Development and quality laboratories test how fast tablets release their drug by the pharmacopoeial flow-through method. Fresh medium is pumped through a warm cell that holds the dose, and samples are collected over hours. They need a seven-channel flow-through dissolution testing system with medium supply, pump, cells, sample collector and controls. The laboratory sets it up on its own bench, loads and cleans it daily, and does routine service without lifting gear.

Media include 0.1 mol/L hydrochloric acid. Leaks must not reach mains parts. Tubes are loaded by hand beside moving parts, which must not injure that hand. IEC 61010-1 applies. Expect 200 runs a year, mostly one to three hours long.

This is a premium product: repeatable results come before price, but volume is too low for costly tooling. The maker is a small instrument firm with machining, sheet-metal, plastics, printing and assembly shops. It can call on foundries, moulders, forgers, extruders, gear cutters, coaters and electronics assemblers.

| Need | Target or limit |
|---|---|
| Yearly volume | 40 systems |
| Flow per channel | 2 to 32 mL/min; within 5 % at 4, 8 and 16 |
| Pulses | 120 ± 10 a minute |
| Working pressure | 3 bar |
| Cell (standard) | 22.6 mm bore, 40° cone, 5 mm bead, 25 mm filter disc |
| Cell temperature | 37 ± 0.5 °C, ready within 60 min from 20 °C |
| Medium | 800 mL usable per channel |
| Samples | 20 or more per channel, in 14 × 100 mm round-bottom tubes |
| Bench | 2.4 m × 0.75 m, shelf at 0.9 m |
| Dry mass | 85 kg in all, 25 kg per unit |
| Supply | 230 V, one 16 A circuit |

The designer's answer:

**Separate units on one bench**

The 25 kg limit decides the layout. One cabinet for everything would weigh around 70 kg, so I split the system into medium bath, pump, cell bath with its heater, collector and controller, joined only by tubes and cables. That costs a second 24 V supply, but each unit can be carried and serviced alone.

**Seven equal pulses**

At 32 mL/min and 120 strokes a minute, each stroke delivers 0.267 mL. Peristaltic heads would be cheap, but their tubes wear and the flow drifts at 3 bar. Pistons with check valves hold their volume until a particle lodges in a valve. I choose pistons that turn as they slide: a flat on each piston opens inlet and outlet in turn, and no valve is needed.

A spindle carries a ball joint round a 15 mm radius, and tilting the head turns that circle into 30 mm × sin(tilt) of stroke. With an 8 mm piston, 32 mL/min needs 5.3 mm and 10.2°. A 5 mm piston would need 13.6 mm and 27°. A 12 mm piston would make only 0.29 mm of stroke at 4 mL/min. Mine makes 0.66 mm there, so 5 % is 0.03 mm, and play matters more than strength. A spring round each piston therefore keeps pin, ball and hinge on one side of their clearances.

One ring sets all seven tilts. Its 8.5 mm travel on a 45 mm lever gives 10.9°, or 34 mL/min. Each lever rests on the ring through a ball-ended M5 × 0.5 screw, and one turn trims that channel by 2 mL/min. A piston at the 4 bar relief pressure pushes with 20 N. With 11 N of spring on the 15 mm radius, it tries to lift the lever with 0.47 N m. The tilt spring holds it down with at least 24 N × 30 mm = 0.72 N m. The ring carries 7 × 41 × 30/45 = 191 N from the springs and up to 73 N from the pistons; its self-locking screw drive is rated at 300 N. But the screw pushes 48 mm beside the lift tube, on bushes 104 mm apart. At a friction of 0.2 that takes 2 × 0.2 × 48/104 = 18 % of its push, so it needs 191 / 0.82 = 233 N steadily and 264 / 0.82 = 322 N at the moments when the pistons push hardest, and the ring's own weight comes on top. The drive's peak force of 450 N should cover these moments, still to be tested.

One motor drives a 112-tooth sun gear and seven 49-tooth gears, so 52.5 rpm becomes 120. The sun's count divides by seven, so all spindles mesh in the same phase, and at one position every spindle cup opens outward. With the drum off and two screws out, a head then slides out as a cartridge. The price is that all strokes coincide. At 4 bar and full tilt they need 7 × 20 N × 15 mm × sin 10.9° = 0.4 N m at the spindles, or 0.9 N m at the motor. With friction I allow 2 N m at the spindles, still to be tested. That is 4.6 N m at the motor, which is rated at 6. The next smaller sun that divides by seven, with 105 teeth, would make the hinge brackets collide.

Piston and liner are matched alumina. A polypropylene head is shrunk onto the liner with 0.07 mm of interference. Polypropylene relaxes, so a pin keys liner, head and collar and keeps the port timing.

The whole mechanism hangs from the pump cover. Leaks fall through a slotted deck into a well in the cover's top and drain through a hose. Board, supply and inlet sit on a chassis that drops out after four foot screws. If the drain blocks, the well spills over the front, outside the housing. There it would run over the keypad, and a glued edge is too little between acid and mains parts, so a cast ridge, 4 mm high, leads it past both sides of the keypad. At high flow the heads lean outward, so a leaking tube nut can drip about 99 mm from the axis, past the slots and the well. A leak also runs down the tubes, which lie up to 122 mm out. The deck therefore reaches to 125 mm, where a welded rim, 5 mm high, keeps such drips in until they find the slots; what stays on the flat deck must be wiped up.

**Warm, tight cells**

An air oven would hide the cells and warm them slowly. I put each clear acrylic cell in an open water jacket. The bath beneath sends it about 0.15 L/min, which carries 10 W per kelvin. A jacket losing 2 W to the room then cools by 0.2 K. The water overflows through a standpipe back into the tank, so no return pump is needed.

Medium passes through 1.35 m of 3 mm tube in the bath before it enters the cell. The 316 steel conducts heat far better than plastic and bends easily, but warm hydrochloric acid attacks it slowly. Coils, dip tubes, needles, filter screens and tablet holders must be rinsed after acid runs, and their metal release measured.

At 4 bar a blocked filter lifts its head with 0.4 MPa × 711 mm² = 285 N. A hand screw on a swinging arm holds it with 300 N. Turned less tight, it still stops the head, whose O-ring seals on its side. Beside its journal, taking only the 8.2 mm below the countersink, the arm sees about 300 × 38 / 67 = 170 MPa; it is 7075-T6. The post's 7.8 mm neck alone would see 300 × 38 / 47 = 245 MPa, near yield for 303 stainless, so its shoulder must be screwed down hard. A hand can turn the screw harder still, so the post is of hardened 17-4 PH stainless, which yields above 700 MPa. That carries 300 × 700/245 = 860 N, about where the arm yields too; whether hands stay below it is still to be measured. Post and seat share one aluminium foot plate, so the clamp force passes through it and not through the PVC deck.

**Collecting without a second metre of bench**

Seven needles fill one row at a time. Moving the rack under fixed needles would sweep 458 + 425 = 883 mm, deeper than the bench. So the needles travel: a belt moves the carriage along two rods, and a lead screw lowers the needle bar by 40 mm. The left rod guides and the right one floats. The belt pulls 26 mm beside the guiding rod and as far above it, so 37 mm off, on bushes 34 mm apart. At a friction of 0.2 that costs 2 × 0.2 × 37/34, or 44 % of the pull, and does not jam.

Fingers can reach under the shut hood, but no whole hand: between the rack's handle and the gutter above it, 136 − 120.5 = 15.5 mm stay open. The needles therefore hang loose in the bar, each pressing with its own 0.15 N, and the lowered bar stays 28 mm above the tubes. That spares a finger there, but at the first row the bar comes within 12 mm of the gutter's top, where the lift motor's full 120 N could crush a finger. Its driver is therefore set to a quarter of the current, 0.33 A, which leaves about 30 N, with peaks of 40 N, to lift a bar of 5 N. Going down, the bar then stalls on a finger at up to 40 + 5 = 45 N; whether that is harmless has to be measured. The belt can also push needles and lock pin against a finger, with up to 60 N; how far the index motor's current can be cut must be worked out. Opening the hood or drawing out the rack cuts the collector's drives. A normally closed stop key cuts those of pump and collector without any processor.

Before each sample the lines flush 9 mL into a gutter. That keeps samples clean, but takes over two minutes at 4 mL/min and limits how closely samples can follow each other.

**Making forty a year**

Forty covers justify a foundry pattern, not a die. Sheet housings are laser-cut and folded; coated steel serves outside, and bare stainless where medium may drip. Most round pieces are turned, thick plates milled, and the drum is printed in ASA. The cell is the exception: 280 a year, with a narrow cone, suit a simple mould, followed by machining of bore and score. Motors, bearings, seals, valves, heaters, stirrer and glassware are bought.

The pump's drive and gear head are built on the bench; the drive is hung in the cover, and the gear head is lowered onto its column. The cell deck is plumbed on the bench and lowered onto the tank, with one supply hose long enough to lift it again. Sample tubes run uncut from valve to needle through a cable chain. Mains parts in the collector sit behind a sealed bulkhead with a sloping roof.

**Check against the brief**

- Volume: the processes suit 40 a year. Cost: not costed.
- Flow range: met by the stroke, from near zero to 34 mL/min; setting it under pressure is to be tested. The 5 % accuracy is to be tested; below 4 mL/min it is hardest to hold.
- Pulses: met, 52.5 × 112/49 = 120 a minute.
- Pressure: 3 bar with relief at 4; tightness and seal life to be tested, over up to 200 × 3 h × 7200 = 4.3 million strokes a year.
- Cell: met, with 22.6 mm bore, 40° cone, 5 mm bead and 25 mm disc.
- Temperature: to be tested. Heater power alone needs about 10 min for the cell bath and 21 min for the medium bath.
- Medium: met, about 0.95 L above the dip tube in a brim-full vessel. At 32 mL/min that lasts half an hour; runs of one to three hours allow about 16 to 5 mL/min. Whether that is enough is an open question to the laboratory.
- Samples: met, 26 per channel. Loaded tubes pass under the gutter and the chain trough's screws with only about 3 mm to spare.
- Bench: met, 2.07 m long, about 0.69 m deep with cables, and 775 mm high with the hood open. The rack is 0.5 m long and comes out over the bench's front edge, so it must be held level by hand. Full of glass it could be dropped, so telescopic slides must carry it right out, to be lifted off with a hand at each end; the frame, with only 11 mm free on the rack's right, must be widened for them. With the collector estimated at 16 kg and the full rack at 6 kg, (16 × 0.27 − 6 × 0.30) / 0.53 = 5 kg on the rack's end would then tip it over its front feet, so two brackets, 0.47 m behind these, screw the collector to the bench. With 25 kg on the rack's end they hold (25 − 5) × 9.8 × 0.53 / 0.47 = 220 N, or 110 N each. The laboratory has still to be asked whether its bench may be drilled. Below about 8° the hood falls shut, slowed by its dampers; its force on a finger caught there is not yet known, and may call for other gas springs.
- Mass: about 73 kg with the stirrer, and no unit above about 20 kg. Both are estimates to be weighed.
- Supply: met, 1500 + 1000 + 216 + 20 W, about 12 A.
- Keeping leaks off mains parts: to be tested. The flow heater and the thermostat have no drip guards in the model; unless their own housings prove tight against spills, guards must be added.
- Hand safety and IEC 61010-1: not met until the rack has its slides and the bench may be drilled for the brackets, then to be tested.
- Acid resistance: to be tested.

The model below has no rack slides yet. I have still to work out which slides bear the full rack and a leaning hand, how the rack locks on them and lifts off, and how much wider frame, hood and gantry become. This holds up its release.

design.py (build123d, millimetres) builds the pieces and their assembly, and ends with product, the parts list, where each made piece names the folder of its shop programs. Its other words: bodies: what moves as one, the first standing still; cables: drawn only; show: about six seconds of the product at work; yearly: how many are made in a year; spec: the ratings, loads, sizes and flows of such a product. Part 1 of 6:

FILE: design.py
"""Seven-channel flow-through dissolution system: medium bath, piston pump, cell bath, fraction collector and controller."""
import math
from functools import cache

from build123d import *


def corners(width, depth, x=0, y=0):
    return [(x + i * width / 2, y + j * depth / 2) for i in (-1, 1) for j in (-1, 1)]


def around(radius, count, start=0):
    return [(radius * math.cos(a), radius * math.sin(a)) for a in (math.radians(start + 360 * k / count) for k in range(count))]


CHANNELS, SIDES = 7, (-1, 1)

# Standard parts
PITCH = {3: 0.5, 4: 0.7, 5: 0.8, 6: 1.0, 8: 1.25, 10: 1.5}  # ISO metric coarse
CLEAR = {3: 3.4, 4: 4.5, 5: 5.5, 6: 6.6}
CAP_HEAD = {3: (5.5, 3, 2.5), 4: (7, 4, 3), 5: (8.5, 5, 4)}  # diameter, height, key
BUTTON_HEAD = {3: (5.7, 1.65, 2), 4: (7.6, 2.2, 2.5), 5: (9.5, 2.75, 3), 6: (10.5, 3.3, 4)}
SUNK_KEY = {3: 2, 4: 2.5, 5: 3, 6: 4}
SUNK_HEAD = 2.24  # ISO 10642 head, in diameters
TAPPING_D, TAPPING_PILOT = 2.9, 2.3
CLINCH_HOLE = {3: 4.2, 4: 5.4}
INSERT_D, INSERT_L = 5, 6  # M4 heat-set insert
PORT_D, PORT_PITCH, PORT_CORE, PORT_NOSE = 6.35, 0.907, 5.5, 1.8  # 1/4-28 UNF flat-bottom port
FITTING_HEAD, LINE_D = 8, 2.5
BEARING_BORE, BEARING_RING, BEARING_D, BEARING_W = 8, 12.5, 22, 7  # 608
NEMA_SIDE, NEMA_HOLES, NEMA_PILOT = 42.3, 31, 22  # NEMA 17
LEAD_D, LEAD_NUT_D, LEAD_NUT_FLANGE, LEAD_NUT_T, LEAD_NUT_CIRCLE = 8, 10.2, 22, 3.5, 16
FOOT_D, FOOT_H, FOOT_SEAT = 20, 10, 2.8
INLET_CUT = (27.5, 47.5)  # IEC 60320 C14 with switch and fuse
LINK_D = 12  # M12 A-coded socket
SUPPLY_SIZE, SUPPLY_HOLES = (129, 97, 30), (105, 77)
FORK_SLOT_Z, FORK_HOLES = 7, ((11.5, -8.5), (11.5, 8.5))
SENSOR_D, SENSOR_L = 8, 45
TAG_T = 0.8
UNION_GRIP, UNION_TIP = 8, 12
DRAIN_D, DRAIN_PITCH, DRAIN_STUD, DRAIN_BARB, DRAIN_TIP, DRAIN_HOSE = 9.728, 0.907, 5, (6, 4.5), (22, 0, 11), 7  # G1/8 elbow for a 5 x 7 hose
DRAIN_HOLE, MARKER_D, MARKER_L = 10, 3.7, 12
PRESS = 0.02  # how much smaller a hole is reamed or bored for a pressed pin or ring, and how much larger for a sliding one
LEAD_IN = 0.5

# Drive board, one design for pump and collector
BOARD_SIZE, BOARD_HOLES, BOARD_T, BOARD_R, BOARD_HOLE, STANDOFF_L = (130, 96), (120, 86), 1.6, 3, 3.2, 8
SOCKETS = {"supply": (-45, 40), "link 1": (-25, 40), "link 2": (-7, 40), "motor": (12, 40), "valves": (38, 40),
           "stepper 1": (-44, -40), "stepper 2": (-26, -40), "sensor 1": (-9, -40), "sensor 2": (6, -40), "sensor 3": (21, -40),
           "display": (38, -40), "keypad": (58, 0)}

# Pump; x and y count from the column's axis
PUMP_AT = (-302, 258)
COVER_W, COVER_WALL, COVER_EDGE, COVER_LOW, COVER_TOP, COVER_BACK, COVER_DRAFT = 259, 4, 6, 8, 196, 182, 1
NOSE_Y, NOSE_Z, NOSE_RUN, CHIN_Y = -230, 95, 172, -208
COVER_WINDOW, COVER_LUG = (170, 112), (12, 12)
RECESS_W, RECESS_SILL, PANEL_AT, PANEL_SLOPE = 118, 40, (35, -184, 111), 64
KEYPAD_SIZE, KEYPAD_WINDOW, KEYPAD_T, KEYPAD_KEYS_Y, KEYPAD_TAIL_Y = (108, 146), (86, 24), 0.8, -22, -64
PUMP_LCD_Y, PUMP_LCD_BOARD, PUMP_LCD_HOLES, PUMP_LCD_BEZEL, PUMP_LCD_H = 38, (102, 45), (94, 39), (92, 28), 8
PUMP_FEET = corners(216, 336, y=-12)
CHASSIS_T, CHASSIS_W, CHASSIS_FRONT, CHASSIS_BACK = 2, 248, -199, 176
CHASSIS_RIM, CHASSIS_RIM_Y, CHASSIS_PANEL = 16, (-160, 136), (190, 122)
PUMP_FLOOR = FOOT_H + CHASSIS_T
PUMP_SUPPLY_Y, PUMP_BOARD_Y, PUMP_EARTH, COVER_EARTH = 116, -122, (92, 110), (60, 150)
PUMP_INLET, PUMP_LINK, PUMP_VENTS = (58, 78), (-60, 78), (-2, 78)  # x and z on the rear panel
DECK_W, DECK_T, DECK_BEND, DECK_UPSTAND, DECK_SCREWS = 200, 2, 18, 238, corners(170, 70, y=100)
DECK_HOLE, DECK_SLOT_R, DECK_SLOT_W, DECK_SLOT_ARC = 68, 86, 5, 38
DECK_RIM_D, DECK_RIM_H, DECK_RIM_BACK = 254, 7, 174  # the tubes lie within it, up to 122 from the axis
RIDGE_D, RIDGE = 12, ((0, -126, 186), (72, -142, 181))  # its axis, from above the keypad's middle to beside the recess
WELL_D, WELL_FLOOR, WELL_FALL, WELL_DRAFT, WELL_EDGE, WELL_HUB_D, WELL_HUB_BORE, WELL_DRAIN, DRAIN_BOSS_D = 186, 191, 1, 5, 2.5, 60, 44, (0, -85), 20
HANGERS, HANGER_D, PAD_STOCK, V_RING = corners(76, 90), 16, 2.5, (52, 56, 7)
COVER_DRAIN = (-120, 158)  # y and z in the right wall
GROMMET_D, GROMMET_Z, GROMMET_XS = 6, 229, [12 + 13 * k for k in range(CHANNELS)]
PILLARS, PILLAR_D, PLATE_SIZE = corners(124, 90), 14, (150, 112)
MOTOR_PLATE_Z, MOTOR_PLATE_T, TOP_PLATE_Z, TOP_PLATE_T = 112, 6, 174, 10
MOTOR_D, MOTOR_L, MOTOR_PILOT, MOTOR_CIRCLE, MOTOR_SHAFT_L = 42, 98, 25, 32, 25
SHAFT_D, SHAFT_END_D, SHAFT_FLAT, SHAFT_FOOT, STEM_PLAY = 10, 8, 3, 11, 0.02
COUPLING_D, COUPLING_L, COUPLING_BORE_L, COUPLING_SCREWS, FLAG_Z, FLAG_D, FLAG_T, FLAG_WINDOW_R = 32, 28, 12, (5, 23), 124, 52, 1.5, 22
INDEX_SENSOR_R, HOME_SENSOR_X, STROKE_SCREW_X, STROKE_SCREW_L, STROKE_MOTOR_L, STROKE_LEAD = 18.5, -32, 48, 68, 48, 1.5
YOKE_W, YOKE_T, STROKE_TRAVEL = 28, 8, 8.5
COLUMN_D, COLUMN_SPIGOT, COLUMN_CIRCLE = 42, 24, 34
LIFT_D, LIFT_BORE, LIFT_THREAD, LIFT_BUSH_D, LIFT_BUSH_L, LIFT_STUD = 18, 11, 16, 20, 17, 11
RING_D, RING_T, RING_HUB_D = 78, 4, 24
DRUM_D, DRUM_Z, DRUM_H, DRUM_WALL, DRUM_POST_R = 220, 286, 85, 2.5, 101
HEAD_PLATE_Z, HEAD_PLATE_T, HEAD_PLATE_D, HEAD_SLOT_W, HEAD_SLOT_R = 287, 6, 214, 38, 74
MODULE, SUN_TEETH, SPINDLE_TEETH, BACKLASH, GEAR_W, GEAR_HUB_H, GEAR_PIN = 1, 112, 49, 0.08, 8, 6.5, 3
SUN_HUB_D, SPINDLE_HUB_D = 24, 18
HEAD_CIRCLE_R, FIRST_HEAD = MODULE * (SUN_TEETH + SPINDLE_TEETH) / 2, -90
BEARING_PLATE_D, BEARING_PLATE_T, BEARING_SEAT, BEARING_LAND, DOWEL_D, DOWEL_L = 191, 15, 21.99, 19, 3, 10

# Pump head
HINGE_Z, TILT, PIN_RADIUS, PIN_D = 316, 2.5, 15, 4
DRIVE_PIN_D, DRIVE_PIN_L = 3.97, 25.4  # 5/32 x 1 inch dowel, which slides in the ball's 4 mm bore with 0.015 to 0.03 of play
CUP_D, CUP_BORE, CUP_LOW, CUP_ROOF, CUP_TOP, CUP_GATE, SPINDLE_NECK_D = 36, 24, -8, 11, 14, (14, 10), 11
BALL_BORE, BALL_D, BALL_W, BALL_RING_D, BALL_RING_W, BALL_CLEAR = 4, 8, 5, 12, 3, 10  # GE 4 spherical plain bearing
BRACKET_TOP, BRACKET_WEB, BRACKET_W, BRACKET_GAP, BRACKET_LEG = 20, 4, 18, 51, 8
CARRIER_LOW, CARRIER_FLOOR, CARRIER_W, CARRIER_GAP, CHEEK_W, CHEEK_TOP = -20, -13, 50, 40, 12, 12
LEVER_W, LEVER_END, LEVER_STEPS = 16, -51, ((-24, -11), (-38, 2))  # x and z of the steps under it
TRIM_X, TRIM_BALL, TRIM_THREAD, TRIM_Z, TRIM_ACCESS = -45, 4, (5, 0.5), (1, 14), (9, 14)  # a turn moves the channel's zero by 2 mL/min
SPRING_X, SPRING_D, SPRING_WIRE, SPRING_COILS, SPRING_FREE, SPRING_SEAT = -30, 10, 1.1, 7, 28, 3
COLLAR_D, COLLAR_L, COLLAR_SCREWS, COLLAR_HOLE = 34, 34, around(14.2, 2, 60), 3.6
HEAD_D, HEAD_L, HEAD_FLANGE_D, HEAD_FLANGE_T, HEAD_PORT_Z = 21, 86, 23, 4, -91
PISTON_D, PISTON_TIP, PISTON_FLAT, PISTON_PLAY = 8, -96, (12, 2.5), 0.003
LINER_D, LINER_SEAT, LINER_L, LINER_END, LINER_FLAT = 12, 11.93, 72, 2, 5.3  # the head is warmed to 80 C and shrinks onto the liner
SEAL_D, SEAL_T, SEAL_GLAND, SEAL_GROOVE = 13, 3.6, 4, (9.2, 11.8, 2.4)
HEAD_PIN_D, HEAD_PIN_L, HEAD_PIN_R, HEAD_PIN_Z, KEYWAY_W, KEYWAY_R = 2, 8, 5.1, -39, 2.05, 13.5
SPRING_CUP_D, SPRING_CUP_L, SPRING_CUP_PILOT, SPRING_CUP_BORE, SPRING_CUP_FLOOR, THRUST_WASHER = 16, 7, (14, 3), 11.5, 1.5, (8.3, 11.2, 1)
PRELOAD_D, PRELOAD_WIRE, PRELOAD_COILS, PRELOAD_FREE = 10.4, 0.8, 5, 24  # 6 to 11 N, more than suction pulls, so that pin, ball and hinge never change sides
FERRULE_D, FERRULE_Z, FERRULE_SEAT = 12, (-11, 5), 3
CONNECTOR_L, CONNECTOR_BORE, CONNECTOR_SPIGOT, PORT_RING, PORT_RING_FITTED = 13, 1.4, 0.9, (2, 1.5), 1.2  # the ring is squeezed by a fifth

HEAD_PLATE_TOP = HEAD_PLATE_Z + HEAD_PLATE_T
LEG_SCREWS = [(side * 5.5, side * (BRACKET_GAP + BRACKET_LEG) / 2) for side in (-1, 1)]
LEG_DOWELS = [(-x, y) for x, y in LEG_SCREWS]
COUPLING_Z = FLAG_Z + FLAG_T
HEAD_THREAD = HEAD_D / 2 - LINER_FLAT
LINER_TOP = CARRIER_LOW - SPRING_CUP_L - SEAL_GLAND
WASHER_Z = CARRIER_LOW - SPRING_CUP_L + SPRING_CUP_FLOOR
PRELOAD_Z = WASHER_Z + THRUST_WASHER[2]
PRELOAD_FITTED = FERRULE_Z[0] + PIN_RADIUS * math.sin(math.radians(TILT)) - PRELOAD_Z
RING_FACE = -TRIM_BALL / 2
BEARING_PLATE_Z = HINGE_Z + BRACKET_TOP
GEAR_PIN_Z = 1 + GEAR_W + GEAR_HUB_H / 2  # above the bearing plate
STEM_L = BEARING_PLATE_T + 1 + GEAR_W + GEAR_HUB_H
RING_HUB_L = HINGE_Z - STROKE_TRAVEL - HEAD_PLATE_TOP - 1
RING_DROP = -TRIM_X * math.sin(math.radians(TILT))
YOKE_TOP, PAD_Z = TOP_PLATE_Z - 1, TOP_PLATE_Z + TOP_PLATE_T
LIFT_L = HINGE_Z - RING_HUB_L - YOKE_TOP
SPRING_TOP = BRACKET_TOP + SPRING_SEAT
SPRING_FITTED = SPRING_TOP - (CHEEK_TOP - SPRING_SEAT) / math.cos(math.radians(TILT)) - (SPRING_X + SPRING_D / 2) * math.tan(math.radians(TILT))
TRIM_HOLES = around(HEAD_CIRCLE_R + TRIM_X, CHANNELS, FIRST_HEAD)
HEAD_ANGLES = [FIRST_HEAD + 360 * k / CHANNELS for k in range(CHANNELS)]
DOWELLED = (0, 3)  # the brackets that locate the gear head on the head plate
DRUM_POSTS = around(DRUM_POST_R, CHANNELS, FIRST_HEAD + 180 / CHANNELS)[1::2]
PANEL = Plane(origin=PANEL_AT, x_dir=(1, 0, 0), z_dir=(0, -math.sin(math.radians(PANEL_SLOPE)), math.cos(math.radians(PANEL_SLOPE))))
COVER_OUTLET = Pos(COVER_W / 2 - math.tan(math.radians(COVER_DRAFT)) * (COVER_DRAIN[1] - COVER_LOW), *COVER_DRAIN) * Rot(0, 90 - COVER_DRAFT, 0)

# Cell bath; its front left corner is the origin
BATH_L, BATH_W, BATH_TOP, SHEET_T, BATH_BEND = 680, 236, 155, 1.5, 6
LEVEL_SLOT_AT, LEVEL_SLOT = (57, 95), (98, 26)
BATH_FEET, BATH_FOOT_SLOT = corners(560, 160, BATH_L / 2, BATH_W / 2), 7
TANK_X, TANK_Y, TANK_TOP, TANK_FLOOR_T, TANK_SIDE_T, TANK_END_T, GASKET_T, GASKET_SQUEEZE = 3, 8, 154, 10, 10, 10, 1.7, 0.3
WATER_D, WATER_PITCH, WATER_PORTS, WATER_CLEAR = 13.157, 1.337, ((203, 118), (203, 50)), 24  # G1/4; y and z
ELBOW_STUD, NIPPLE_D, NIPPLE_L, NIPPLE_THREAD, NIPPLE_CORE, BYPASS_D, BYPASS_Z = 19, 20, 24, 12, (11.8, 21), 4.2, 17
SUPPLY_HOSE, TAIL_D, TAIL_BORE, TAIL_L, SERVICE_LANE = 12, 8, 6, 16, 208  # the 8 x 12 hose lies along the tank's back wall
DISTRIBUTOR_AT, DISTRIBUTOR_D, DISTRIBUTOR_L, DISTRIBUTOR_FOOT, DISTRIBUTOR_SCREWS = (272, 158), 28, 14, (46, 10, 2.5), around(19, 2, 90)
DISTRIBUTOR_BARBS, BARB_L, ORIFICE_D = around(10, CHANNELS), 8, 1
LID_X, LID_Y, LID_T = (-14, 682), (-2, 242), 10
LID_SCREW_XS, RELIEF_HOLE = (76, 576), (24, 125)
CELL_PITCH, FIRST_CELL_X, CELL_Y, CAP_Y, PROBE_AT, PROBE_STEM = 100, 26, 190, 85, (276, 118), 4
CAP_D, CAP_H, CAP_PLUG_D = 46, 22, 30
COMB_X, COMB_Y, COMB_SIZE, COMB_PITCH, COMB_SCREWS, LINE_HOLE, LINE_HOLE_X = -8, 40, (12, 66, 12), 6, 56, 3.2, 24
HEATER_AT, HEATER_SIZE = (250, 480), (200, 160, 178)
WASTE_BOX_AT, WASTE_BOX = (-120, 264), (104, 92, 98)
WASTE_BARB = (-20, 7.5)  # x and z

# Cell station; z counts from the deck
FOOT_PLATE_W, FOOT_PLATE_RUN, FOOT_PLATE_T, FOOT_PLATE_SCREW = 54, 22, 12, 21
SEAT_H, SEAT_TAIL_D, SEAT_SOCKET, SEAT_MOUTH_D, SEAT_BORE, PORT_DEPTH = 16, 16, 8, 20, 2.5, 14
JACKET_D, JACKET_BORE, JACKET_H, JACKET_RING, JACKET_RING_Z = 48, 42, 86, (38.4, 2), 8  # the ring is greased and squeezed by a tenth
PIPE_R, PIPE_WALL, PIPE_PLAY, PIPE_CLEAR, STANDPIPE_TURN = 14, 0.5, 0.1, 6.6, 120
FEED_D, FEED_LOW, STANDPIPE_D, STANDPIPE_Z, STANDPIPE_CRANK, STANDPIPE_BEND = 3, -20, 5, (-16, 78), (4, 15), 15  # 0.15 L/min of bath water through each jacket
CELL_BORE, CELL_STRAIGHT, CELL_CONE, CELL_INLET, CELL_INLET_L, BEAD_D = 22.6, 35.5, 40, 0.8, 4, 5  # pharmacopoeial large cell
CELL_D, CELL_NOSE_D, CELL_DRAFT, NOSE_RING, RIM_RING, RIM_RING_DROP, RIM_GROOVE_W = 30, 12, 0.35, (5, 1.5), (27.5, 1.5), 3.5, 2
SCORE_D, SCORE_W, SCORE_DROP = 23.2, 0.9, 15  # USP <711> score for the tablet holder
FILTER_D, FILTER_TOP, FILTER_SKIRT, FILTER_CHAMBER, FILTER_BORES, FILTER_PORT_Z, FILTER_TURN, SCREEN_D, SCREEN_T = 36, 125, 7, (20, 5), (3, 2), 112, 50, 23, 0.5
DISC_D, DISC_T, DISC_Z, FILTER_THREAD, FILTER_THREAD_L = 25, 0.7, 6.3, (26, 1), 4.5  # 25 mm glass-fibre disc
CELL_THREAD = 15
HOLDER_W, HOLDER_WIRE, HOLDER_BEND, HOLDER_WRAP, HOLDER_CRADLE = 6.4, 0.8, 1.6, 140, (9.5, 2)
RELIEF_D, RELIEF_L, RELIEF_DRAIN = 12, 26, (12, -18, 2)
COIL_TUBE, COIL_WALL, COIL_R, COIL_TURNS, COIL_PITCH, COIL_LEGS = 3, 0.5, 35, 5.5, 5, (100, 38)
POST_D, POST_TOP, POST_JOURNAL, POST_SHORT, ARM_R, ARM_T, ARM_MOUTH, ARM_ANGLES = 16, 142, 10, 2.5, 38, 10, 13.6, (79, 106, 44, 132, 74, 10, 46)
CLAMP_D, CLAMP_TRAVEL, PAD_D, PAD_T, PAD_PIN, KNOB_D, KNOB_NECK_D, KNOB_H = 6, 15, 10, 5, 3, 21, 13, 20

TANK_L, TANK_W, TANK_Z = BATH_L - 2 * TANK_X, BATH_W - 2 * TANK_Y, FOOT_H + SHEET_T
TANK_H = TANK_TOP - TANK_Z - TANK_FLOOR_T
LID_Z = TANK_TOP + GASKET_T
LID_TOP = LID_Z + LID_T
LID_SCREWS = [(x, y) for x in LID_SCREW_XS for y in (TANK_Y + TANK_SIDE_T / 2, BATH_W - TANK_Y - TANK_SIDE_T / 2)]
CELL_XS = [FIRST_CELL_X + CELL_PITCH * k for k in range(CHANNELS)]
LINE_YS = [COMB_Y + COMB_PITCH * (k - CHANNELS // 2) for k in range(CHANNELS)]
CONE_SLOPE = math.tan(math.radians(CELL_CONE / 2))
CONE_TOP = CELL_INLET_L + round((CELL_BORE - CELL_INLET) / 2 / CONE_SLOPE)
CONE_TIP = CONE_TOP - CELL_BORE / 2 / CONE_SLOPE
CELL_Z, CELL_H = FOOT_PLATE_T + SEAT_H - SEAT_SOCKET, CONE_TOP + CELL_STRAIGHT
ARM_Z = POST_TOP - ARM_T
STANDPIPE_AT, FEED_AT, SEAT_SCREW_AT = around(PIPE_R, 3, STANDPIPE_TURN)
SCREEN_Z = DISC_Z + DISC_T
BEAD_Z = CELL_Z + CONE_TIP + BEAD_D / 2 / math.sin(math.radians(CELL_CONE / 2))

# Fraction collector; x counts from its middle, y from the hood's front
COLLECTOR_AT = (880, -70)
HOOD_W, HOOD_LOW, HOOD_TOP, HOOD_BEND, HOOD_SEAM, COLLECTOR_BACK = 276, 138, 322, 6, 479, 578
HOOD_NUT_H, HOOD_SCREW_Z, HOOD_SCREW_YS, HOOD_SCREW_HOLE = 2, 160, (488, 552), 4.3  # these screws take the gas springs' thrust, in ISO 273 fine holes
HOOD_OPEN, HOOD_REST_Y, HOOD_SWITCH_Y, REED_SIZE, BUMPER_L, BUMPER_T = 70, 60, 100, (14, 23, 6), 20, 3
STAY_FOOT, STAY_HEAD, STAY_D, STAY_ROD_D, STAY_ROD_L, STAY_PISTON, STAY_GLAND, STAY_PIN_D = (210, 170), (395, 305), 12, 4, 196, (8, 6), 8, 8  # y and z of its ends
BULKHEAD_Y, BULKHEAD_TOP, BULKHEAD_FALL, BULKHEAD_FLANGE, BULKHEAD_EARTH, HOOD_EARTH = 530, 214, 5, 13, (-58, 70), (-105, 566)
SEALED_HOLE, ROOF_HOLE_Y, ROOF_HOLE_XS, TROUGH_HOLE_XS = 9, 19, (-105, -10, 25, 90), (92, 107, 122)
HINGE_X, HINGE_W, HINGE_LEAF, HINGE_T, HINGE_KNUCKLE, HINGE_HOLES = 112, 42, 15, 4, 8, (26, 20)
FRAME_FRONT, FRAME_TOP, FRAME_JAMBS, JAMB_FLARE, JAMB_Z = 4, 190, (30, 11), 10, (17, 150)
REAR_FLANGE, REAR_SCREW_Y, REAR_SCREW_ZS = 20, 566, (30, 120)
COLLECTOR_FEET = corners(220, 520, y=288)
BENCH_BRACKET, BENCH_SCREW_YS, BENCH_SCREW_Z = (30, 24, 48), (492, 508), 34  # width, reach and height
RACK_X, RACK_W, RACK_FRONT, RACK_Y, RACK_PLATE_T, RACK_LOW_Z, RACK_SHELF_Z, RACK_TOP_Z = 9.5, 225, 10, (13.5, 472), 3, 30, 84, 116
COLUMNS, COLUMN_PITCH, ROWS, ROW_PITCH, FIRST_ROW, TUBE_HOLE, TUBE_SEAT = 8, 28, 26, 17, 32, 14.5, 7
RACK_POST_D, RACK_NOTCH, STRIP_LEG, STRIP_SCREWS, HANDLE_DROP, HANDLE_SLOT, SKIRT_DROP = 8, (19, 7), 14, [(-100, 19), (100, 19)], 37, (110, 20), 19
RUNNER_W, RUNNER_H, RUNNER_RAMP, RUNNER_TAPER = 8, 15, (38, 13), (12, 3)
TRACK_Y, TRACK_WALL, TRACK_H, TRACK_PLAY, TRACK_FLARE, TRACK_SCREWS = (24, 464), 8, 12, 0.5, (30, 4), (-170, 0, 170)
TRAY_W, TRAY_Y, TRAY_H, TRAY_T, TRAY_CORNER, TRAY_DRAFT = 207, (14, 529), 12, 1.3, 12, 5  # it holds 1.1 L
RACK_STOP_Z, RACK_STOP_FLANGE = (24.5, 48), 13
LOCK_D, LOCK_PLAY, LOCK_HEAD, LOCK_HOLE, WEIGHT_D, WEIGHT_H, WEIGHT_BORE = 8, 0.08, (10, 3), 9, 16, 9, 2.15
GUTTER_X, GUTTER_Y, GUTTER_W, GUTTER_TOP, GUTTER_T, GUTTER_FLANGE_X, GUTTER_LEG_X, GUTTER_LEG_W = (-120, 87), 22.5, 14, 148, 12, -90, 72, 12
GROOVE_W, GROOVE_DEPTHS, FRAME_DRAIN = 10, (7, 5), (514, 72)  # the groove falls 1 in 100; y and z of the hose in the left wall
END_PLATE_T, END_PLATE_Z, END_PLATE_YS, END_PLATE_SCREW_ZS, END_PLATE_WINDOW = 8, (160, 262), (12, 520), (168, 182), (216, 50)
GUIDE_D, GUIDE_X, GUIDE_Z, GUIDE_SEAT, GUIDE_BUSH_D, GUIDE_PLAYS = 10, 70, 251, 5, 12, (0.05, 0.3)  # the left rod guides, the right one floats
INDEX_TRAVEL, INDEX_OVERRUN, NEEDLE_LIFT = 442, 10, 40
CARRIAGE_W, CARRIAGE_Y, CARRIAGE_T, LIFT_ROD_X, LIFT_SWITCH_X = 164, (9, 51), 22, 30, 50  # y counts from the needles
LIFT_ROD_D, LIFT_ROD_BUSH_D, LIFT_COLLAR_D, LIFT_MOTOR_L, LIFT_SCREW_L, LIFT_LEAD = 8, 10, 12, 34, 100, 2
BAR_X, BAR_Y, BAR_TOP, BAR_T, NEEDLE_D, NEEDLE_SEAT, NEEDLE_WALL, NEEDLE_Z = (-98, 87), (-8, 44), 215, 15, 2.1, 2.2, 0.3, (150, 229)
CHAIN_X, CHAIN_OUTSIDE, CHAIN_INSIDE, CHAIN_BEND, CHAIN_END_L, CHAIN_SCREWS = 102, (22.5, 15), (16, 10), 18, 22, (7, 16)
CHAIN_BAR_Y, CHAIN_FIXED_Y, TROUGH_X, TROUGH_Y, TROUGH_Z, TROUGH_H = 22, 270, 88, (22, 524), 137.5, 13
CLIP_AT, CLIP_BORE, CLIP_REACH, CLIP_T = (113, 245), 9, 12, 2  # x and z
BELT_X, BELT_Z, BELT_W, BELT_PITCH, PULLEY_TEETH, IDLER_Y, BELT_SPAN, INDEX_MOTOR_L = -50, 277.5, 6, 2, 20, 22, 528, 40
BELT_BACK, BELT_LAND, BELT_TOOTH, BRACKET_T, BRACKET_SCREWS = 0.38, 0.25, 0.75, 3, 20
BELT_CLAMP_SIZE, BELT_CLAMP_SCREWS, JAW_SCREWS = (9, 26, 26), 16, 13
VALVE_X, FIRST_VALVE_Y, VALVE_PITCH, VALVE_D, VALVE_AXIS, VALVE_RAIL, VALVE_BARBS = 33, 375, 14, 40, 16, (30, 6), {"in": 170, "sample": 105, "waste": 55, "lead": -5}
UNION_XS, UNION_Y, UNION_H = [-80 + 17.5 * k for k in range(CHANNELS)], 558, 56
MANIFOLD_AT, MANIFOLD_D, MANIFOLD_H, TERMINAL_BOX_AT, TERMINAL_BOX, TOP_SCREWS = (65, 554), 44, 54, (100, 519), (36, 38, 50), 26
MANIFOLD_PORTS, MANIFOLD_LID, BOX_RIM, BOX_GLAND, SEAM, LEAD_CLIP_AT = around(14, CHANNELS, 180), 10, 2, (-5, 16, 10, 5), 0.6, (78, 432)  # the gland: x, outside, inside, length
COLLECTOR_SUPPLY_AT, COLLECTOR_BOARD_AT, COLLECTOR_INLET_AT, COLLECTOR_LINKS, COLLECTOR_EARTH = (35, 65), (25, 164), (-95, 60), ((-95, 125), (-95, 165)), (-58, 30)  # x and z
COLLECTOR_VENTS = ((20, 272), COLLECTOR_BOARD_AT)

FRAME_W = HOOD_W - 2 * SHEET_T - 2 * HOOD_NUT_H
INSIDE_W = FRAME_W - 2 * SHEET_T
REAR_FACE = COLLECTOR_BACK - SHEET_T
FRAME_FLOOR = FOOT_H + SHEET_T
RUNNER_X, RUNNER_TIP = (RACK_W - RUNNER_W) / 2, RACK_Y[1] + RUNNER_RAMP[0]
TRACK_FACE = RACK_W / 2 + TRACK_PLAY
TRACK_HOLES = [(RACK_X + side * (TRACK_FACE + TRACK_WALL / 2), sum(TRACK_Y) / 2 + y) for side in SIDES for y in TRACK_SCREWS]
NEEDLE_XS = [RACK_X + COLUMN_PITCH * (k - (COLUMNS - 1) / 2) for k in range(CHANNELS)]
RACK_POST_LS = (RACK_SHELF_Z - RACK_LOW_Z - RACK_PLATE_T, RACK_TOP_Z - RACK_SHELF_Z - RACK_PLATE_T)
RACK_POST_YS = [FIRST_ROW + ROW_PITCH * row for row in (0.5, (ROWS - 1) / 2, ROWS - 1.5)]
RACK_POSTS = [(side * RUNNER_X, y) for side in SIDES for y in RACK_POST_YS]
END_PLATE_MIDS = (END_PLATE_YS[0] - END_PLATE_T / 2, END_PLATE_YS[1] + END_PLATE_T / 2)
CARRIAGE_MID = sum(CARRIAGE_Y) / 2
INDEX_RANGE, PURGE = (-INDEX_OVERRUN, INDEX_TRAVEL - INDEX_OVERRUN), GUTTER_Y - FIRST_ROW
GUTTER_SCREWS = [(side * GUTTER_LEG_X, END_PLATE_MIDS[0] - GUTTER_Y) for side in SIDES]
GROOVE_X = (GUTTER_X[0], GUTTER_X[1] - GUTTER_W / 2)
FRONT_STOP_L = FIRST_ROW - INDEX_OVERRUN + CARRIAGE_Y[0] - 1 - END_PLATE_YS[0]
REAR_STOP_L = END_PLATE_YS[1] - (FIRST_ROW - INDEX_OVERRUN + INDEX_TRAVEL + CARRIAGE_Y[1] + 1)
PULLEY_R = PULLEY_TEETH * BELT_PITCH / (2 * math.pi)
BELT_CLAMP_X = BELT_X + PULLEY_R - BELT_LAND - BELT_TOOTH - BELT_CLAMP_SIZE[0] / 2
VALVE_YS = [FIRST_VALVE_Y + VALVE_PITCH * k for k in range(CHANNELS)]
HINGE_SCREWS = [p for side in SIDES for p in corners(*HINGE_HOLES, side * HINGE_X, HOOD_SEAM)]
HOOD_AXIS = Vector(HOOD_SEAM, HOOD_TOP + HINGE_KNUCKLE / 2 + 0.5)
HOOD_REST = (HOOD_REST_Y, FRAME_TOP + BUMPER_T + CLINCH_HOLE[3] / 2)
STAY_SHUT = math.dist(STAY_FOOT, STAY_HEAD)
STAY_OPEN = (HOOD_AXIS + (Vector(STAY_HEAD) - HOOD_AXIS).rotate(Axis.Z, -HOOD_OPEN) - Vector(STAY_FOOT)).length
STAY_X = INSIDE_W / 2 - 0.5 - STAY_D / 2
STAY_PINS = (STAY_D + 1, STAY_D + 1 + SHEET_T + HOOD_NUT_H)  # on the frame, on the hood
CHAIN_Z, CHAIN_FLOOR = TROUGH_Z + SHEET_T + CHAIN_OUTSIDE[1] / 2, (CHAIN_OUTSIDE[1] - CHAIN_INSIDE[1]) / 2
BULKHEAD_WALL = Pos(0, BULKHEAD_Y) * Rot(90, 0, 0)
BULKHEAD_HOLES = [*[BULKHEAD_WALL * Pos(x, z) for x, z in ((RACK_X, RACK_LOW_Z + RACK_PLATE_T / 2), *[(x, CHAIN_Z) for x in TROUGH_HOLE_XS])],
                  *[Pos(x, BULKHEAD_Y, BULKHEAD_TOP) * Rot(BULKHEAD_FALL, 0, 0) * Pos(0, ROOF_HOLE_Y) for x in ROOF_HOLE_XS]]
TOP_BOX_SCREWS = [(x, y + s * TOP_SCREWS / 2) for x, y in (MANIFOLD_AT, TERMINAL_BOX_AT) for s in (-1, 1)]

# Controller; x counts from its middle, y from its foot
CONTROLLER_AT = (1118, 22)
CASE_W, CASE_TOP, CASE_BROW, CASE_BACK, CASE_SLOPE, CASE_BEND = 196, 196, 94, 300, 64, 3
CASE_RIM, CASE_BASE_Y, CASE_SCREW_YS, CASE_SCREW_Z, CASE_LINK, CASE_FEET = 18, (16, 296), (50, 260), 21, (-55, 60), corners(140, 230, y=155)
FASCIA_SIZE, FASCIA_T, FASCIA_WINDOW, PANEL_STANDOFF = (186, 182), 0.5, (120, 34), 10
LCD_Y, LCD_BOARD, LCD_HOLES, LCD_BEZEL = 62, (150, 44), (140, 34), (126, 38)
KEY_COLUMNS, KEY_ROWS, KEY_PITCH, KEYS_Y, KEY_D, KEY_H, RESET_KEY, STOP_KEY = 8, 5, (18, 17.5), -13, 13, 12, (4, 4), (4, 7)
KEY_BOARD, KEY_BOARD_HOLES, KEY_SOCKETS = (160, 104), [(x, y) for x in (-75, 0, 75) for y in (-47, 47)], {"link": (-38, -45), "display": (38, 45)}

CASE_FOOT = CASE_BROW - (CASE_TOP - FOOT_H) / math.tan(math.radians(CASE_SLOPE))
CASE_FACE = Plane(origin=(0, (CASE_FOOT + CASE_BROW) / 2, (FOOT_H + CASE_TOP) / 2), x_dir=(1, 0, 0), z_dir=(0, -math.sin(math.radians(CASE_SLOPE)), math.cos(math.radians(CASE_SLOPE))))
KEYS = {(row, column): (KEY_PITCH[0] * (column - (KEY_COLUMNS - 1) / 2), KEY_PITCH[1] * ((KEY_ROWS - 1) / 2 - row)) for row in range(KEY_ROWS) for column in range(KEY_COLUMNS)}
KEY_KINDS = {key: "Stop" if key == STOP_KEY else "Red" if key == RESET_KEY else "Blue" if key[0] >= 1 and key[1] >= 5 else "Grey" for key in KEYS}
LCD_SCREWS = corners(*LCD_HOLES, y=LCD_Y)
KEY_BOARD_SCREWS = [(x, y + KEYS_Y) for x, y in KEY_BOARD_HOLES]

# Medium bath; x and y count from the tank's front right corner
MEDIUM_AT, MEDIUM_TURN = (-556, 36), 4
MEDIUM_W, MEDIUM_L, MEDIUM_TOP, MEDIUM_FLOOR, MEDIUM_T = 260, 520, 185, 56, 6
STIRRER_X, STIRRER_Y, STIRRER_H = (-250, -10), (-25, 420), 44
VESSEL_D, VESSEL_H, VESSEL_WALL, VESSEL_PITCH, VESSEL_COLUMNS, FIRST_VESSEL_Y = 88, 194, 2.5, 100, ((-56, 3), (-146, 4)), 65  # x and count
COVER_X, COVER_Y, COVER_STEP, COVER_Z = (-200, -10), (10, 424), (-100, 316), 251
LEG_D, LEG_XS, THUMB_D, THUMB_H = 15, (-190, -101, -20), 20, 14
NEST_T, NEST_HOLE, NEST_MARGIN = 4, 86.2, 3
GLAND_THREAD, GLAND_H, GLAND_RING_H, DIP_D, DIP_WALL, DIP_Z, DIP_BEND, DIP_REACH, DIP_TURN = 10, 32, 8, 3, 0.5, (75, 342), 10, 33, 25
THERMOSTAT_AT, THERMOSTAT_SIZE, THERMOSTAT_Z, THERMOSTAT_PANEL, THERMOSTAT_SCREWS = (-52, 384), (65, 132, 129), 264, -62, ((25, 119), (25, 96))
THERMOSTAT_DIAL, THERMOSTAT_KNOB = (12, 40, 40, 9), (15, 8, 22, 12)  # x, z, diameter and height

VESSELS = [(x, FIRST_VESSEL_Y + VESSEL_PITCH * k) for x, count in VESSEL_COLUMNS for k in range(count)]
LEG_YS = [FIRST_VESSEL_Y + VESSEL_PITCH * k - gap for k, gap in ((0, 45), (1, -50), (3, -49))]
LEGS = [(LEG_XS[0], y) for y in LEG_YS] + [(LEG_XS[1], LEG_YS[0]), (LEG_XS[1] - 9, LEG_YS[2])] + [(LEG_XS[2], y) for y in (LEG_YS[0], FIRST_VESSEL_Y + VESSEL_PITCH / 2, LEG_YS[1])]


# ---------------------------------------------------------------- Features used throughout

UP = (Align.CENTER, Align.CENTER, Align.MIN)
DOWN = (Align.CENTER, Align.CENTER, Align.MAX)


def half(*points):
    """Half section of a round piece, from (radius, z) corners."""
    return Face(Wire.make_polygon([(r, 0, z) for r, z in points]))


def block(xs, ys, zs, mode=Mode.ADD):
    with Locations((sum(xs) / 2, sum(ys) / 2, sum(zs) / 2)):
        Box(abs(xs[1] - xs[0]), abs(ys[1] - ys[0]), abs(zs[1] - zs[0]), mode=mode)


def boss(d, z0, z1, mode=Mode.ADD):
    with Locations((0, 0, (z0 + z1) / 2)):
        Cylinder(d / 2, abs(z1 - z0), mode=mode)


def bore(d, depth):
    Cylinder(d / 2, depth, align=DOWN, mode=Mode.SUBTRACT)


def tapped(d, depth):
    """Blind tapped hole; the core is drilled three pitches deeper than the thread."""
    bore(d, depth)
    bore(d - PITCH[d], depth + 3 * PITCH[d])


def sunk(d, depth):
    """Clearance hole for an ISO 10642 screw."""
    bore(CLEAR[d], depth)
    Cone(CLEAR[d] / 2, SUNK_HEAD * d / 2, (SUNK_HEAD * d - CLEAR[d]) / 2, align=DOWN, mode=Mode.SUBTRACT)


def socket(key, top, depth):
    extrude(Face(Wire.make_polygon([(x, y, top) for x, y in around(key / math.sqrt(3), 6)])), -depth, mode=Mode.SUBTRACT)


def facing(at, way):
    """A place whose z points along way."""
    return Location(Plane(origin=at, z_dir=way))


def folded(plane, points, t, radii):
    """Section of folded sheet: points run along its outside, the metal lies to their left, and radii are the inside radii."""
    path = [Vector(*p) for p in points]
    ways = [(b - a).normalized() for a, b in zip(path, path[1:])]
    left = [Vector(-w.Y, w.X) for w in ways]
    sides = []
    for shift in (0, t):
        edges, here = [], path[0] + left[0] * shift
        for k, r in enumerate(radii):
            turn = math.copysign(1, ways[k].cross(ways[k + 1]).Z)
            outside = r + t if turn > 0 else r
            middle = (left[k] + left[k + 1]).normalized()
            centre = path[k + 1] + middle * (turn * outside / middle.dot(left[k]))
            a, m, b = (centre - n * (turn * outside - shift) for n in (left[k], middle, left[k + 1]))
            edges += [Edge.make_line(here, a), Edge.make_three_point_arc(a, m, b)]
            here = b
        sides += [*edges, Edge.make_line(here, path[-1] + left[-1] * shift)]
    ends = [Edge.make_line(p, p + n * t) for p, n in ((path[0], left[0]), (path[-1], left[-1]))]
    return plane * Face(Wire(sides + ends))


def toothed(module, teeth, backlash, z):
    """Involute outline, 20 degrees, with a tooth on +x."""
    pitch = module * teeth / 2
    base = pitch * math.cos(math.radians(20))
    involute = lambda r: math.tan(a := math.acos(base / r)) - a
    radii = (pitch - 1.25 * module, pitch, pitch + module)
    spread = [(math.pi * module / 2 - backlash) / (2 * pitch) + involute(pitch) - involute(r) for r in radii]
    spot = lambda r, a: Vector(r * math.cos(a), r * math.sin(a), z)
    edges = []
    for k in range(teeth):
        a, step = 2 * math.pi * k / teeth, 2 * math.pi / teeth
        rise, fall = ([spot(r, a + side * s) for r, s in zip(radii, spread)] for side in (-1, 1))
        edges += [Edge.make_three_point_arc(*rise), Edge.make_three_point_arc(rise[2], spot(radii[2], a), fall[2]),
                  Edge.make_three_point_arc(*fall[::-1]), Edge.make_line(fall[0], spot(radii[0], a + step - spread[0]))]
    return Face(Wire(edges))


# ---------------------------------------------------------------- Standard parts

@cache
def make_cap_screw(d, length):
    head, high, key = CAP_HEAD[d]
    with BuildPart() as screw:
        revolve(half((0, -length), (0.4 * d, -length), (d / 2, 0.1 * d - length), (d / 2, 0), (head / 2, 0), (head / 2, 0.9 * high), (0.45 * head, high), (0, high)))
        socket(key, high, 0.55 * high)
    return screw.part


@cache
def make_button_screw(d, length):
    head, high, key = BUTTON_HEAD[d]
    with BuildPart() as screw:
        revolve(half((0, -length), (0.4 * d, -length), (d / 2, 0.1 * d - length), (d / 2, 0), (head / 2, 0), (head / 2, 0.2 * high), (0.42 * head, 0.65 * high), (0.65 * key, high), (0, high)))
        socket(key, high, 0.6 * high)
    return screw.part


@cache
def make_sunk_screw(d, length):
    head = SUNK_HEAD * d
    with BuildPart() as screw:
        revolve(half((0, -length), (0.4 * d, -length), (d / 2, 0.1 * d - length), (d / 2, (d - head) / 2), (head / 2, 0), (0, 0)))
        socket(SUNK_KEY[d], 0, 0.44 * d)
    return screw.part


@cache
def make_set_screw(d, length):
    with BuildPart() as screw:
        revolve(half((0, -length), (0.4 * d, -length), (d / 2, 0.1 * d - length), (d / 2, 0), (0, 0)))
        socket(d / 2, 0, 2)
    return screw.part


@cache
def make_tapping_screw(length):
    with BuildPart() as screw:
        revolve(half((0, -length), (0.3, -length), (TAPPING_D / 2, 2.3 - length), (TAPPING_D / 2, 0), (2.75, 0), (2.75, 1.4), (1.8, 2.4), (0, 2.4)))
        block((-1.4, 1.4), (-0.3, 0.3), (1, 2.4), Mode.SUBTRACT)
        block((-0.3, 0.3), (-1.4, 1.4), (1, 2.4), Mode.SUBTRACT)
    return screw.part


@cache
def make_nut(d, flats, high):
    with BuildPart() as nut:
        with BuildSketch():
            RegularPolygon(flats / 2, 6, major_radius=False)
            Circle(d / 2, mode=Mode.SUBTRACT)
        extrude(amount=high)
    return nut.part


@cache
def make_dome_nut():
    with BuildPart() as nut:
        add(make_nut(4, 7, 3.2))
        boss(6.6, 3.2, 4.7)
        with Locations((0, 0, 4.7)):
            Sphere(3.3, 0, 90, align=UP)
        boss(4, 0, 4.8, Mode.SUBTRACT)
    return nut.part


@cache
def make_ring(inside, outside, high):
    """Bearing rings, seals, sleeves and inserts."""
    with BuildPart() as ring:
        revolve(half((inside / 2, 0), (outside / 2, 0), (outside / 2, high), (inside / 2, high)))
    return ring.part


@cache
def make_pin(d, length):
    with BuildPart() as pin:
        Cylinder(d / 2, length, align=UP)
        chamfer(pin.edges().filter_by(GeomType.CIRCLE), d / 10)
    return pin.part


@cache
def make_insert():
    with BuildPart() as insert:
        boss(INSERT_D, -INSERT_L, 0)
        Hole(2)
    return insert.part


@cache
def make_stud():
    with BuildPart() as stud:
        boss(4, 0, 12)
        chamfer(stud.edges().group_by(Axis.Z)[-1], 0.45)
    return stud.part


@cache
def make_tube_union():
    """Compression union; a 3 mm steel tube ends at z = 0, and the plastic line leaves its tip."""
    with BuildPart() as union:
        revolve(half((1.5, -UNION_GRIP), (3.5, -UNION_GRIP), (3.5, -2), (2.5, -1), (2.5, 4), (3.5, 5), (3.5, UNION_TIP - 1), (2.5, UNION_TIP), (0.8, UNION_TIP), (0.8, 0), (1.5, 0)))
    return union.part


@cache
def make_earth_tag():
    with BuildPart() as tag:
        boss(8, 0, TAG_T)
        block((-2, 2), (0, 14), (0, TAG_T))
        block((-2, 2), (8, 14), (0, 3))
        Hole(2.15)
    return tag.part


@cache
def make_bush(inside, outside, flange, length):
    with BuildPart() as bush:
        revolve(half((inside / 2, 1), (flange / 2, 1), (flange / 2, 0), (outside / 2, 0), (outside / 2, 1.8 - length), (outside / 2 - 0.3, 1 - length), (inside / 2, 1 - length)))
    return bush.part


@cache
def make_o_ring(inside, cord):
    with BuildPart() as ring:
        Torus((inside + cord) / 2, cord / 2)
    return ring.part


@cache
def make_foot():
    with BuildPart() as foot:
        revolve(half((2.15, 0), (FOOT_D / 2, 0), (8.5, -FOOT_H), (4.5, -FOOT_H), (4.5, -FOOT_SEAT), (2.15, -FOOT_SEAT)))
    return foot.part


@cache
def make_stuck_foot():
    with BuildPart() as foot:
        Cone(8.4, FOOT_D / 2, FOOT_H, align=DOWN)
    return foot.part


@cache
def make_fitting(thread, tube=LINE_D):
    """Flangeless 1/4-28 fitting; its sealing face lies on z = 0."""
    with BuildPart() as fitting:
        revolve(half((tube / 2, 0), (PORT_CORE / 2 - 0.1, 0), (PORT_CORE / 2 - 0.1, PORT_NOSE + 0.2), (PORT_D / 2, PORT_NOSE + 0.6), (PORT_D / 2, thread), (FITTING_HEAD / 2, thread),
                     (FITTING_HEAD / 2, thread + 6), (3, thread + 7), (tube / 2, thread + 7)))
    return fitting.part


@cache
def make_drain_elbow():
    """Its hexagon seats on z = 0, and its barb swivels to +x."""
    (barb_d, bore_d), (reach, _, high) = DRAIN_BARB, DRAIN_TIP
    with BuildPart() as elbow:
        with BuildSketch():
            RegularPolygon(7, 6, major_radius=False)
        extrude(amount=5)
        boss(DRAIN_D, -DRAIN_STUD, 0)
        boss(11, 5, high + 5)
        with Locations(Pos(0, 0, high) * ALONG_X):
            boss(barb_d, 0, reach)
            boss(bore_d, 0, reach, Mode.SUBTRACT)
        boss(6.5, -DRAIN_STUD, high + 2.5, Mode.SUBTRACT)
    return elbow.part


@cache
def make_drain_grommet(panel):
    r, b = DRAIN_HOLE / 2, DRAIN_HOSE / 2
    with BuildPart() as grommet:
        revolve(half((b, -panel - 1.5), (r + 0.5, -panel - 1.5), (r + 1, -panel), (r, -panel), (r, 0), (r + 1.5, 0), (r + 1, 1.5), (b, 1.5)))
    return grommet.part


@cache
def make_line_marker():
    with BuildPart() as sleeve:
        Cylinder(MARKER_D / 2, MARKER_L)
        Hole(LINE_D / 2)
    return sleeve.part

@cache
def make_stepper(length, shaft):
    with BuildPart() as motor:
        Box(NEMA_SIDE, NEMA_SIDE, length, align=DOWN)
        chamfer(motor.edges().filter_by(Axis.Z), 4.5)
        boss(NEMA_PILOT, 0, 2)
        with Locations((0, 0, 2)):
            bore(shaft + 0.2, 9)
        with Locations(*corners(NEMA_HOLES, NEMA_HOLES)):
            bore(3, 4.5)
        block((-8, 8), (-NEMA_SIDE / 2, 6 - NEMA_SIDE / 2), (3 - length, 8 - length), Mode.SUBTRACT)  # socket for the leads
    return motor.part


@cache
def make_lead_screw(length):
    with BuildPart() as screw:
        boss(LEAD_D, -6.8, length)
        chamfer(screw.edges().group_by(Axis.Z)[-1], 0.8)
    return screw.part


@cache
def make_lead_nut():
    """The flange seats on z = 0, the barrel points to +z."""
    with BuildPart() as nut:
        boss(LEAD_NUT_D, -LEAD_NUT_T - 1.5, 10)
        boss(LEAD_NUT_FLANGE, -LEAD_NUT_T, 0)
        Hole(LEAD_D / 2 + 0.05)
        with PolarLocations(LEAD_NUT_CIRCLE / 2, 4):
            Hole(1.75)
    return nut.part


@cache
def make_fork_sensor():
    with BuildPart() as fork:
        block((0, 15), (-3.5, 3.5), (0, 12))
        block((8, 15), (-12, 12), (0, 2.5))
        block((0, 9), (-3.5, 3.5), (FORK_SLOT_Z - 2, FORK_SLOT_Z + 2), Mode.SUBTRACT)
        with Locations(*FORK_HOLES):
            Hole(1.6)
    return fork.part


@cache
def make_proximity_switch():
    """The sensing face lies on z = 0."""
    with BuildPart() as switch:
        revolve(half((0, 0), (SENSOR_D / 2 - 0.5, 0), (SENSOR_D / 2, -0.5), (SENSOR_D / 2, 4 - SENSOR_L), (2.5, -SENSOR_L), (0, -SENSOR_L)))
    return switch.part


@cache
def make_power_supply():
    length, width, high = SUPPLY_SIZE
    with BuildPart() as supply:
        Box(length, width, high, align=UP)
        block((length / 2 - 17, length / 2), (-width / 2, width / 2), (14, high), Mode.SUBTRACT)
        with Locations((length / 2 - 8, 0, 14)), GridLocations(0, 9.5, 1, 7):
            Cylinder(3, 2, align=UP)  # screw terminals
        with Locations((-8, 0, high)), GridLocations(9, 0, 11, 1):
            Box(3, 76, 1, align=DOWN, mode=Mode.SUBTRACT)  # vents
        with Locations(*corners(*SUPPLY_HOLES)):
            boss(3, 0, 3.5, Mode.SUBTRACT)
    return supply.part


@cache
def make_mains_inlet(panel):
    wide, high = INLET_CUT
    with BuildPart() as inlet:
        with BuildSketch():
            RectangleRounded(31, 51.5, 2)
        extrude(amount=3)
        with BuildSketch():
            RectangleRounded(wide - 0.4, high - 0.4, 2.3)
        extrude(amount=-24)
        block((-12.3, 12.3), (-21.8, -5.2), (-13.5, 3), Mode.SUBTRACT)
        with Locations((-7, -15.5), (7, -15.5), (0, -11.5)):
            block((-1, 1), (-2, 2), (-14, 1.5))  # pins
            block((-0.4, 0.4), (-2.4, 2.4), (-32, -24))  # tabs
        block((-9, 9), (8, 20), (3, 6))  # rocker
        block((-10, 10), (-3, 3.5), (3, 4))  # fuse drawer
        with BuildSketch(Plane.XZ):
            for side in (-1, 1):
                Polygon(*[(side * (wide / 2 + x), -panel - z) for x, z in ((-0.5, 0.1), (0.7, 0.1), (-0.5, 9))[::side]], align=None)  # snaps
        extrude(amount=4, both=True)
    return inlet.part


@cache
def make_link_socket():
    """M12 panel socket with its plug in place; the collar seats on z = 0."""
    with BuildPart() as link:
        revolve(half((0, -12), (LINK_D / 2, -12), (LINK_D / 2, 0), (8.5, 0), (8.5, 3), (6, 3), (6, 6), (7.5, 6), (7.5, 17), (6.5, 17), (6.5, 30), (3.5, 38), (0, 38)))
    return link.part


@cache
def make_drive_board():
    with BuildPart() as board:
        with BuildSketch():
            RectangleRounded(*BOARD_SIZE, BOARD_R)
            with Locations(*corners(*BOARD_HOLES)):
                Circle(BOARD_HOLE / 2, mode=Mode.SUBTRACT)
        extrude(amount=BOARD_T)
    return board.part


@cache
def make_display(board, holes, bezel, high):
    """LCD module; its glass lies on z = 0, its board high below."""
    with BuildPart() as display:
        Box(*bezel, high, align=DOWN)
        with Locations((0, 0, -high)):
            Box(*board, BOARD_T, align=DOWN)
        with Locations(*corners(*holes)):
            Hole(BOARD_HOLE / 2)
    return display.part


# ---------------------------------------------------------------- Pump

def drafted(d, high, mode=Mode.ADD):
    """A cast round, d across at its foot: added, it widens upward; taken away, it narrows."""
    grow = high * math.tan(math.radians(WELL_DRAFT))
    Cone(d / 2, d / 2 + (grow if mode == Mode.ADD else -grow), high, align=UP, mode=mode)


def well_body(wall):
    """The room of the leak well, or with a wall the metal round it. It falls to its drain; blocked, it spills over the nose, below hub and bosses."""
    high = 3 * COVER_WALL
    with BuildPart(mode=Mode.PRIVATE) as well:
        with Locations(Pos(0, 0, WELL_FLOOR - wall) * Rot(WELL_FALL, 0, 0)):
            drafted(WELL_D + 2 * wall, high)
            if not wall:
                drafted(WELL_HUB_D, high, mode=Mode.SUBTRACT)
                with Locations(*HANGERS):
                    drafted(HANGER_D, high, mode=Mode.SUBTRACT)
        fillet(well.faces().filter_by(GeomType.PLANE).sort_by(Axis.Z)[0].edges(), WELL_EDGE + wall / 2)
    return well.part


def cover_body(inset):
    """The cover's outside, or with an inset the room within it."""
    low, top, nose, lean = COVER_LOW - inset, COVER_TOP - inset, NOSE_Y + inset, math.tan(math.radians(COVER_DRAFT))
    back, side = (lambda z: COVER_BACK - inset + lean * (COVER_TOP - z)), (lambda z: COVER_W / 2 - inset - lean * (z - COVER_LOW))
    with BuildPart() as body:
        with BuildSketch(Plane.YZ):
            with BuildLine():
                TangentArc((nose, NOSE_Z), (CHIN_Y + 1.6 * inset, low), tangent=(0, -1))
                Polyline((CHIN_Y + 1.6 * inset, low), (back(low), low), (back(top), top), (NOSE_Y + NOSE_RUN, top))
                EllipticalCenterArc((NOSE_Y + NOSE_RUN, NOSE_Z), NOSE_RUN - inset, top - NOSE_Z, start_angle=90, arc_size=90)
            make_face()
        extrude(amount=COVER_W, both=True)
        with BuildSketch(Plane.XZ):
            Polygon((-side(0), 0), (side(0), 0), (side(top + 1), top + 1), (-side(top + 1), top + 1), align=None)
        extrude(amount=COVER_W, both=True, mode=Mode.INTERSECT)
        fillet([e for e in body.edges() if e.center().Z > low + 1 and (abs(e.center().X) > 1 or e.center().Y > 0)], COVER_EDGE - inset)
        sill = (RECESS_SILL - inset - PANEL_AT[2] + inset * PANEL.z_dir.Z) / PANEL.y_dir.Z
        foot, crown = (PANEL.from_local_coords((0, v, -inset)) for v in (sill, 120))
        wide = lambda z: RECESS_W / 2 + inset + 1.5 * lean * (z - PANEL_AT[2])
        rim = lambda p: [(PANEL_AT[0] + s * wide(p.Z), y, p.Z) for s, y in ((-1, p.Y), (1, p.Y), (1, NOSE_Y - 10), (-1, NOSE_Y - 10))]
        loft([Face(Wire.make_polygon(rim(p))) for p in (foot, crown)], ruled=True, mode=Mode.SUBTRACT)
        add(well_body(inset), mode=Mode.SUBTRACT)
    return body.part


@cache
def make_pump_cover(machined=True):
    wide, high = COVER_LUG
    with BuildPart() as cover:
        add(cover_body(0))
        for side in SIDES:  # a ridge leads a spill round the keypad; it is a sunk round, so that the pattern still draws
            crest, end = [Vector(PANEL_AT[0] + side * x, y, z) for x, y, z in RIDGE]
            with Locations(facing(crest, end - crest)):
                boss(RIDGE_D, -2, (end - crest).length)
        add(cover_body(COVER_WALL), mode=Mode.SUBTRACT)
        for x, y in PUMP_FEET:
            block((x - math.copysign(wide / 2, x), math.copysign(COVER_W / 2 - 2, x)), (y - wide / 2, y + wide / 2), (PUMP_FLOOR, PUMP_FLOOR + high))
        with Locations(PANEL.location * Pos(0, PUMP_LCD_Y)):
            with Locations(*corners(*PUMP_LCD_HOLES)):
                boss(7, -1, -PUMP_LCD_H)
            Box(PUMP_LCD_BEZEL[0] + 2, PUMP_LCD_BEZEL[1] + 2, PUMP_LCD_H, align=DOWN, mode=Mode.SUBTRACT)
        with Locations(PANEL.location * Pos(0, KEYPAD_TAIL_Y)):
            Box(26, 10, COVER_WALL + 1, align=DOWN, mode=Mode.SUBTRACT)
        block((-COVER_WINDOW[0] / 2, COVER_WINDOW[0] / 2), (CHASSIS_BACK, COVER_BACK + 10), (0, COVER_WINDOW[1]), Mode.SUBTRACT)
        for spots, d in ((HANGERS, HANGER_D), ([WELL_DRAIN], DRAIN_BOSS_D)):  # pads for the top plate and the drain
            with Locations(*[(x, y, PAD_Z - PAD_STOCK) for x, y in spots]):
                drafted(d, PAD_STOCK + COVER_WALL + 0.5)
        if machined:
            boss(WELL_HUB_BORE, PAD_Z, COVER_TOP, Mode.SUBTRACT)
            boss(WELL_D + DRAIN_BOSS_D, PAD_Z - PAD_STOCK, PAD_Z, Mode.SUBTRACT)
            with Locations(*[(x, y, COVER_TOP) for x, y in HANGERS]):
                sunk(5, COVER_TOP - PAD_Z)
            with Locations((*WELL_DRAIN, WELL_FLOOR)):
                bore(DRAIN_D, WELL_FLOOR - PAD_Z)
            with Locations(COVER_OUTLET * Pos(0, 0, 1)):
                bore(DRAIN_HOLE, COVER_WALL + 2)
            with Locations(*[Pos(x, y, PUMP_FLOOR + high) for x, y in PUMP_FEET]):
                bore(4, high)
            with Locations(*[Pos(x, y, COVER_TOP) for x, y in DECK_SCREWS]):
                bore(3, COVER_WALL)
            with Locations(Pos(*COVER_EARTH, COVER_TOP)):
                sunk(4, COVER_WALL)
            with Locations(*[PANEL.location * Pos(x, y) for x, y in corners(*PUMP_LCD_HOLES, y=PUMP_LCD_Y)]):
                bore(3, PUMP_LCD_H)
    return cover.part


@cache
def make_pump_keypad():
    with BuildPart() as keypad:
        with BuildSketch():
            RectangleRounded(*KEYPAD_SIZE, 2)
            with Locations((0, PUMP_LCD_Y)):
                Rectangle(*KEYPAD_WINDOW, mode=Mode.SUBTRACT)
        extrude(amount=KEYPAD_T)
        with Locations((0, KEYPAD_KEYS_Y, KEYPAD_T)), GridLocations(18, 16, 4, 5):
            Cone(5.5, 4.5, 0.6, align=UP)
    return keypad.part
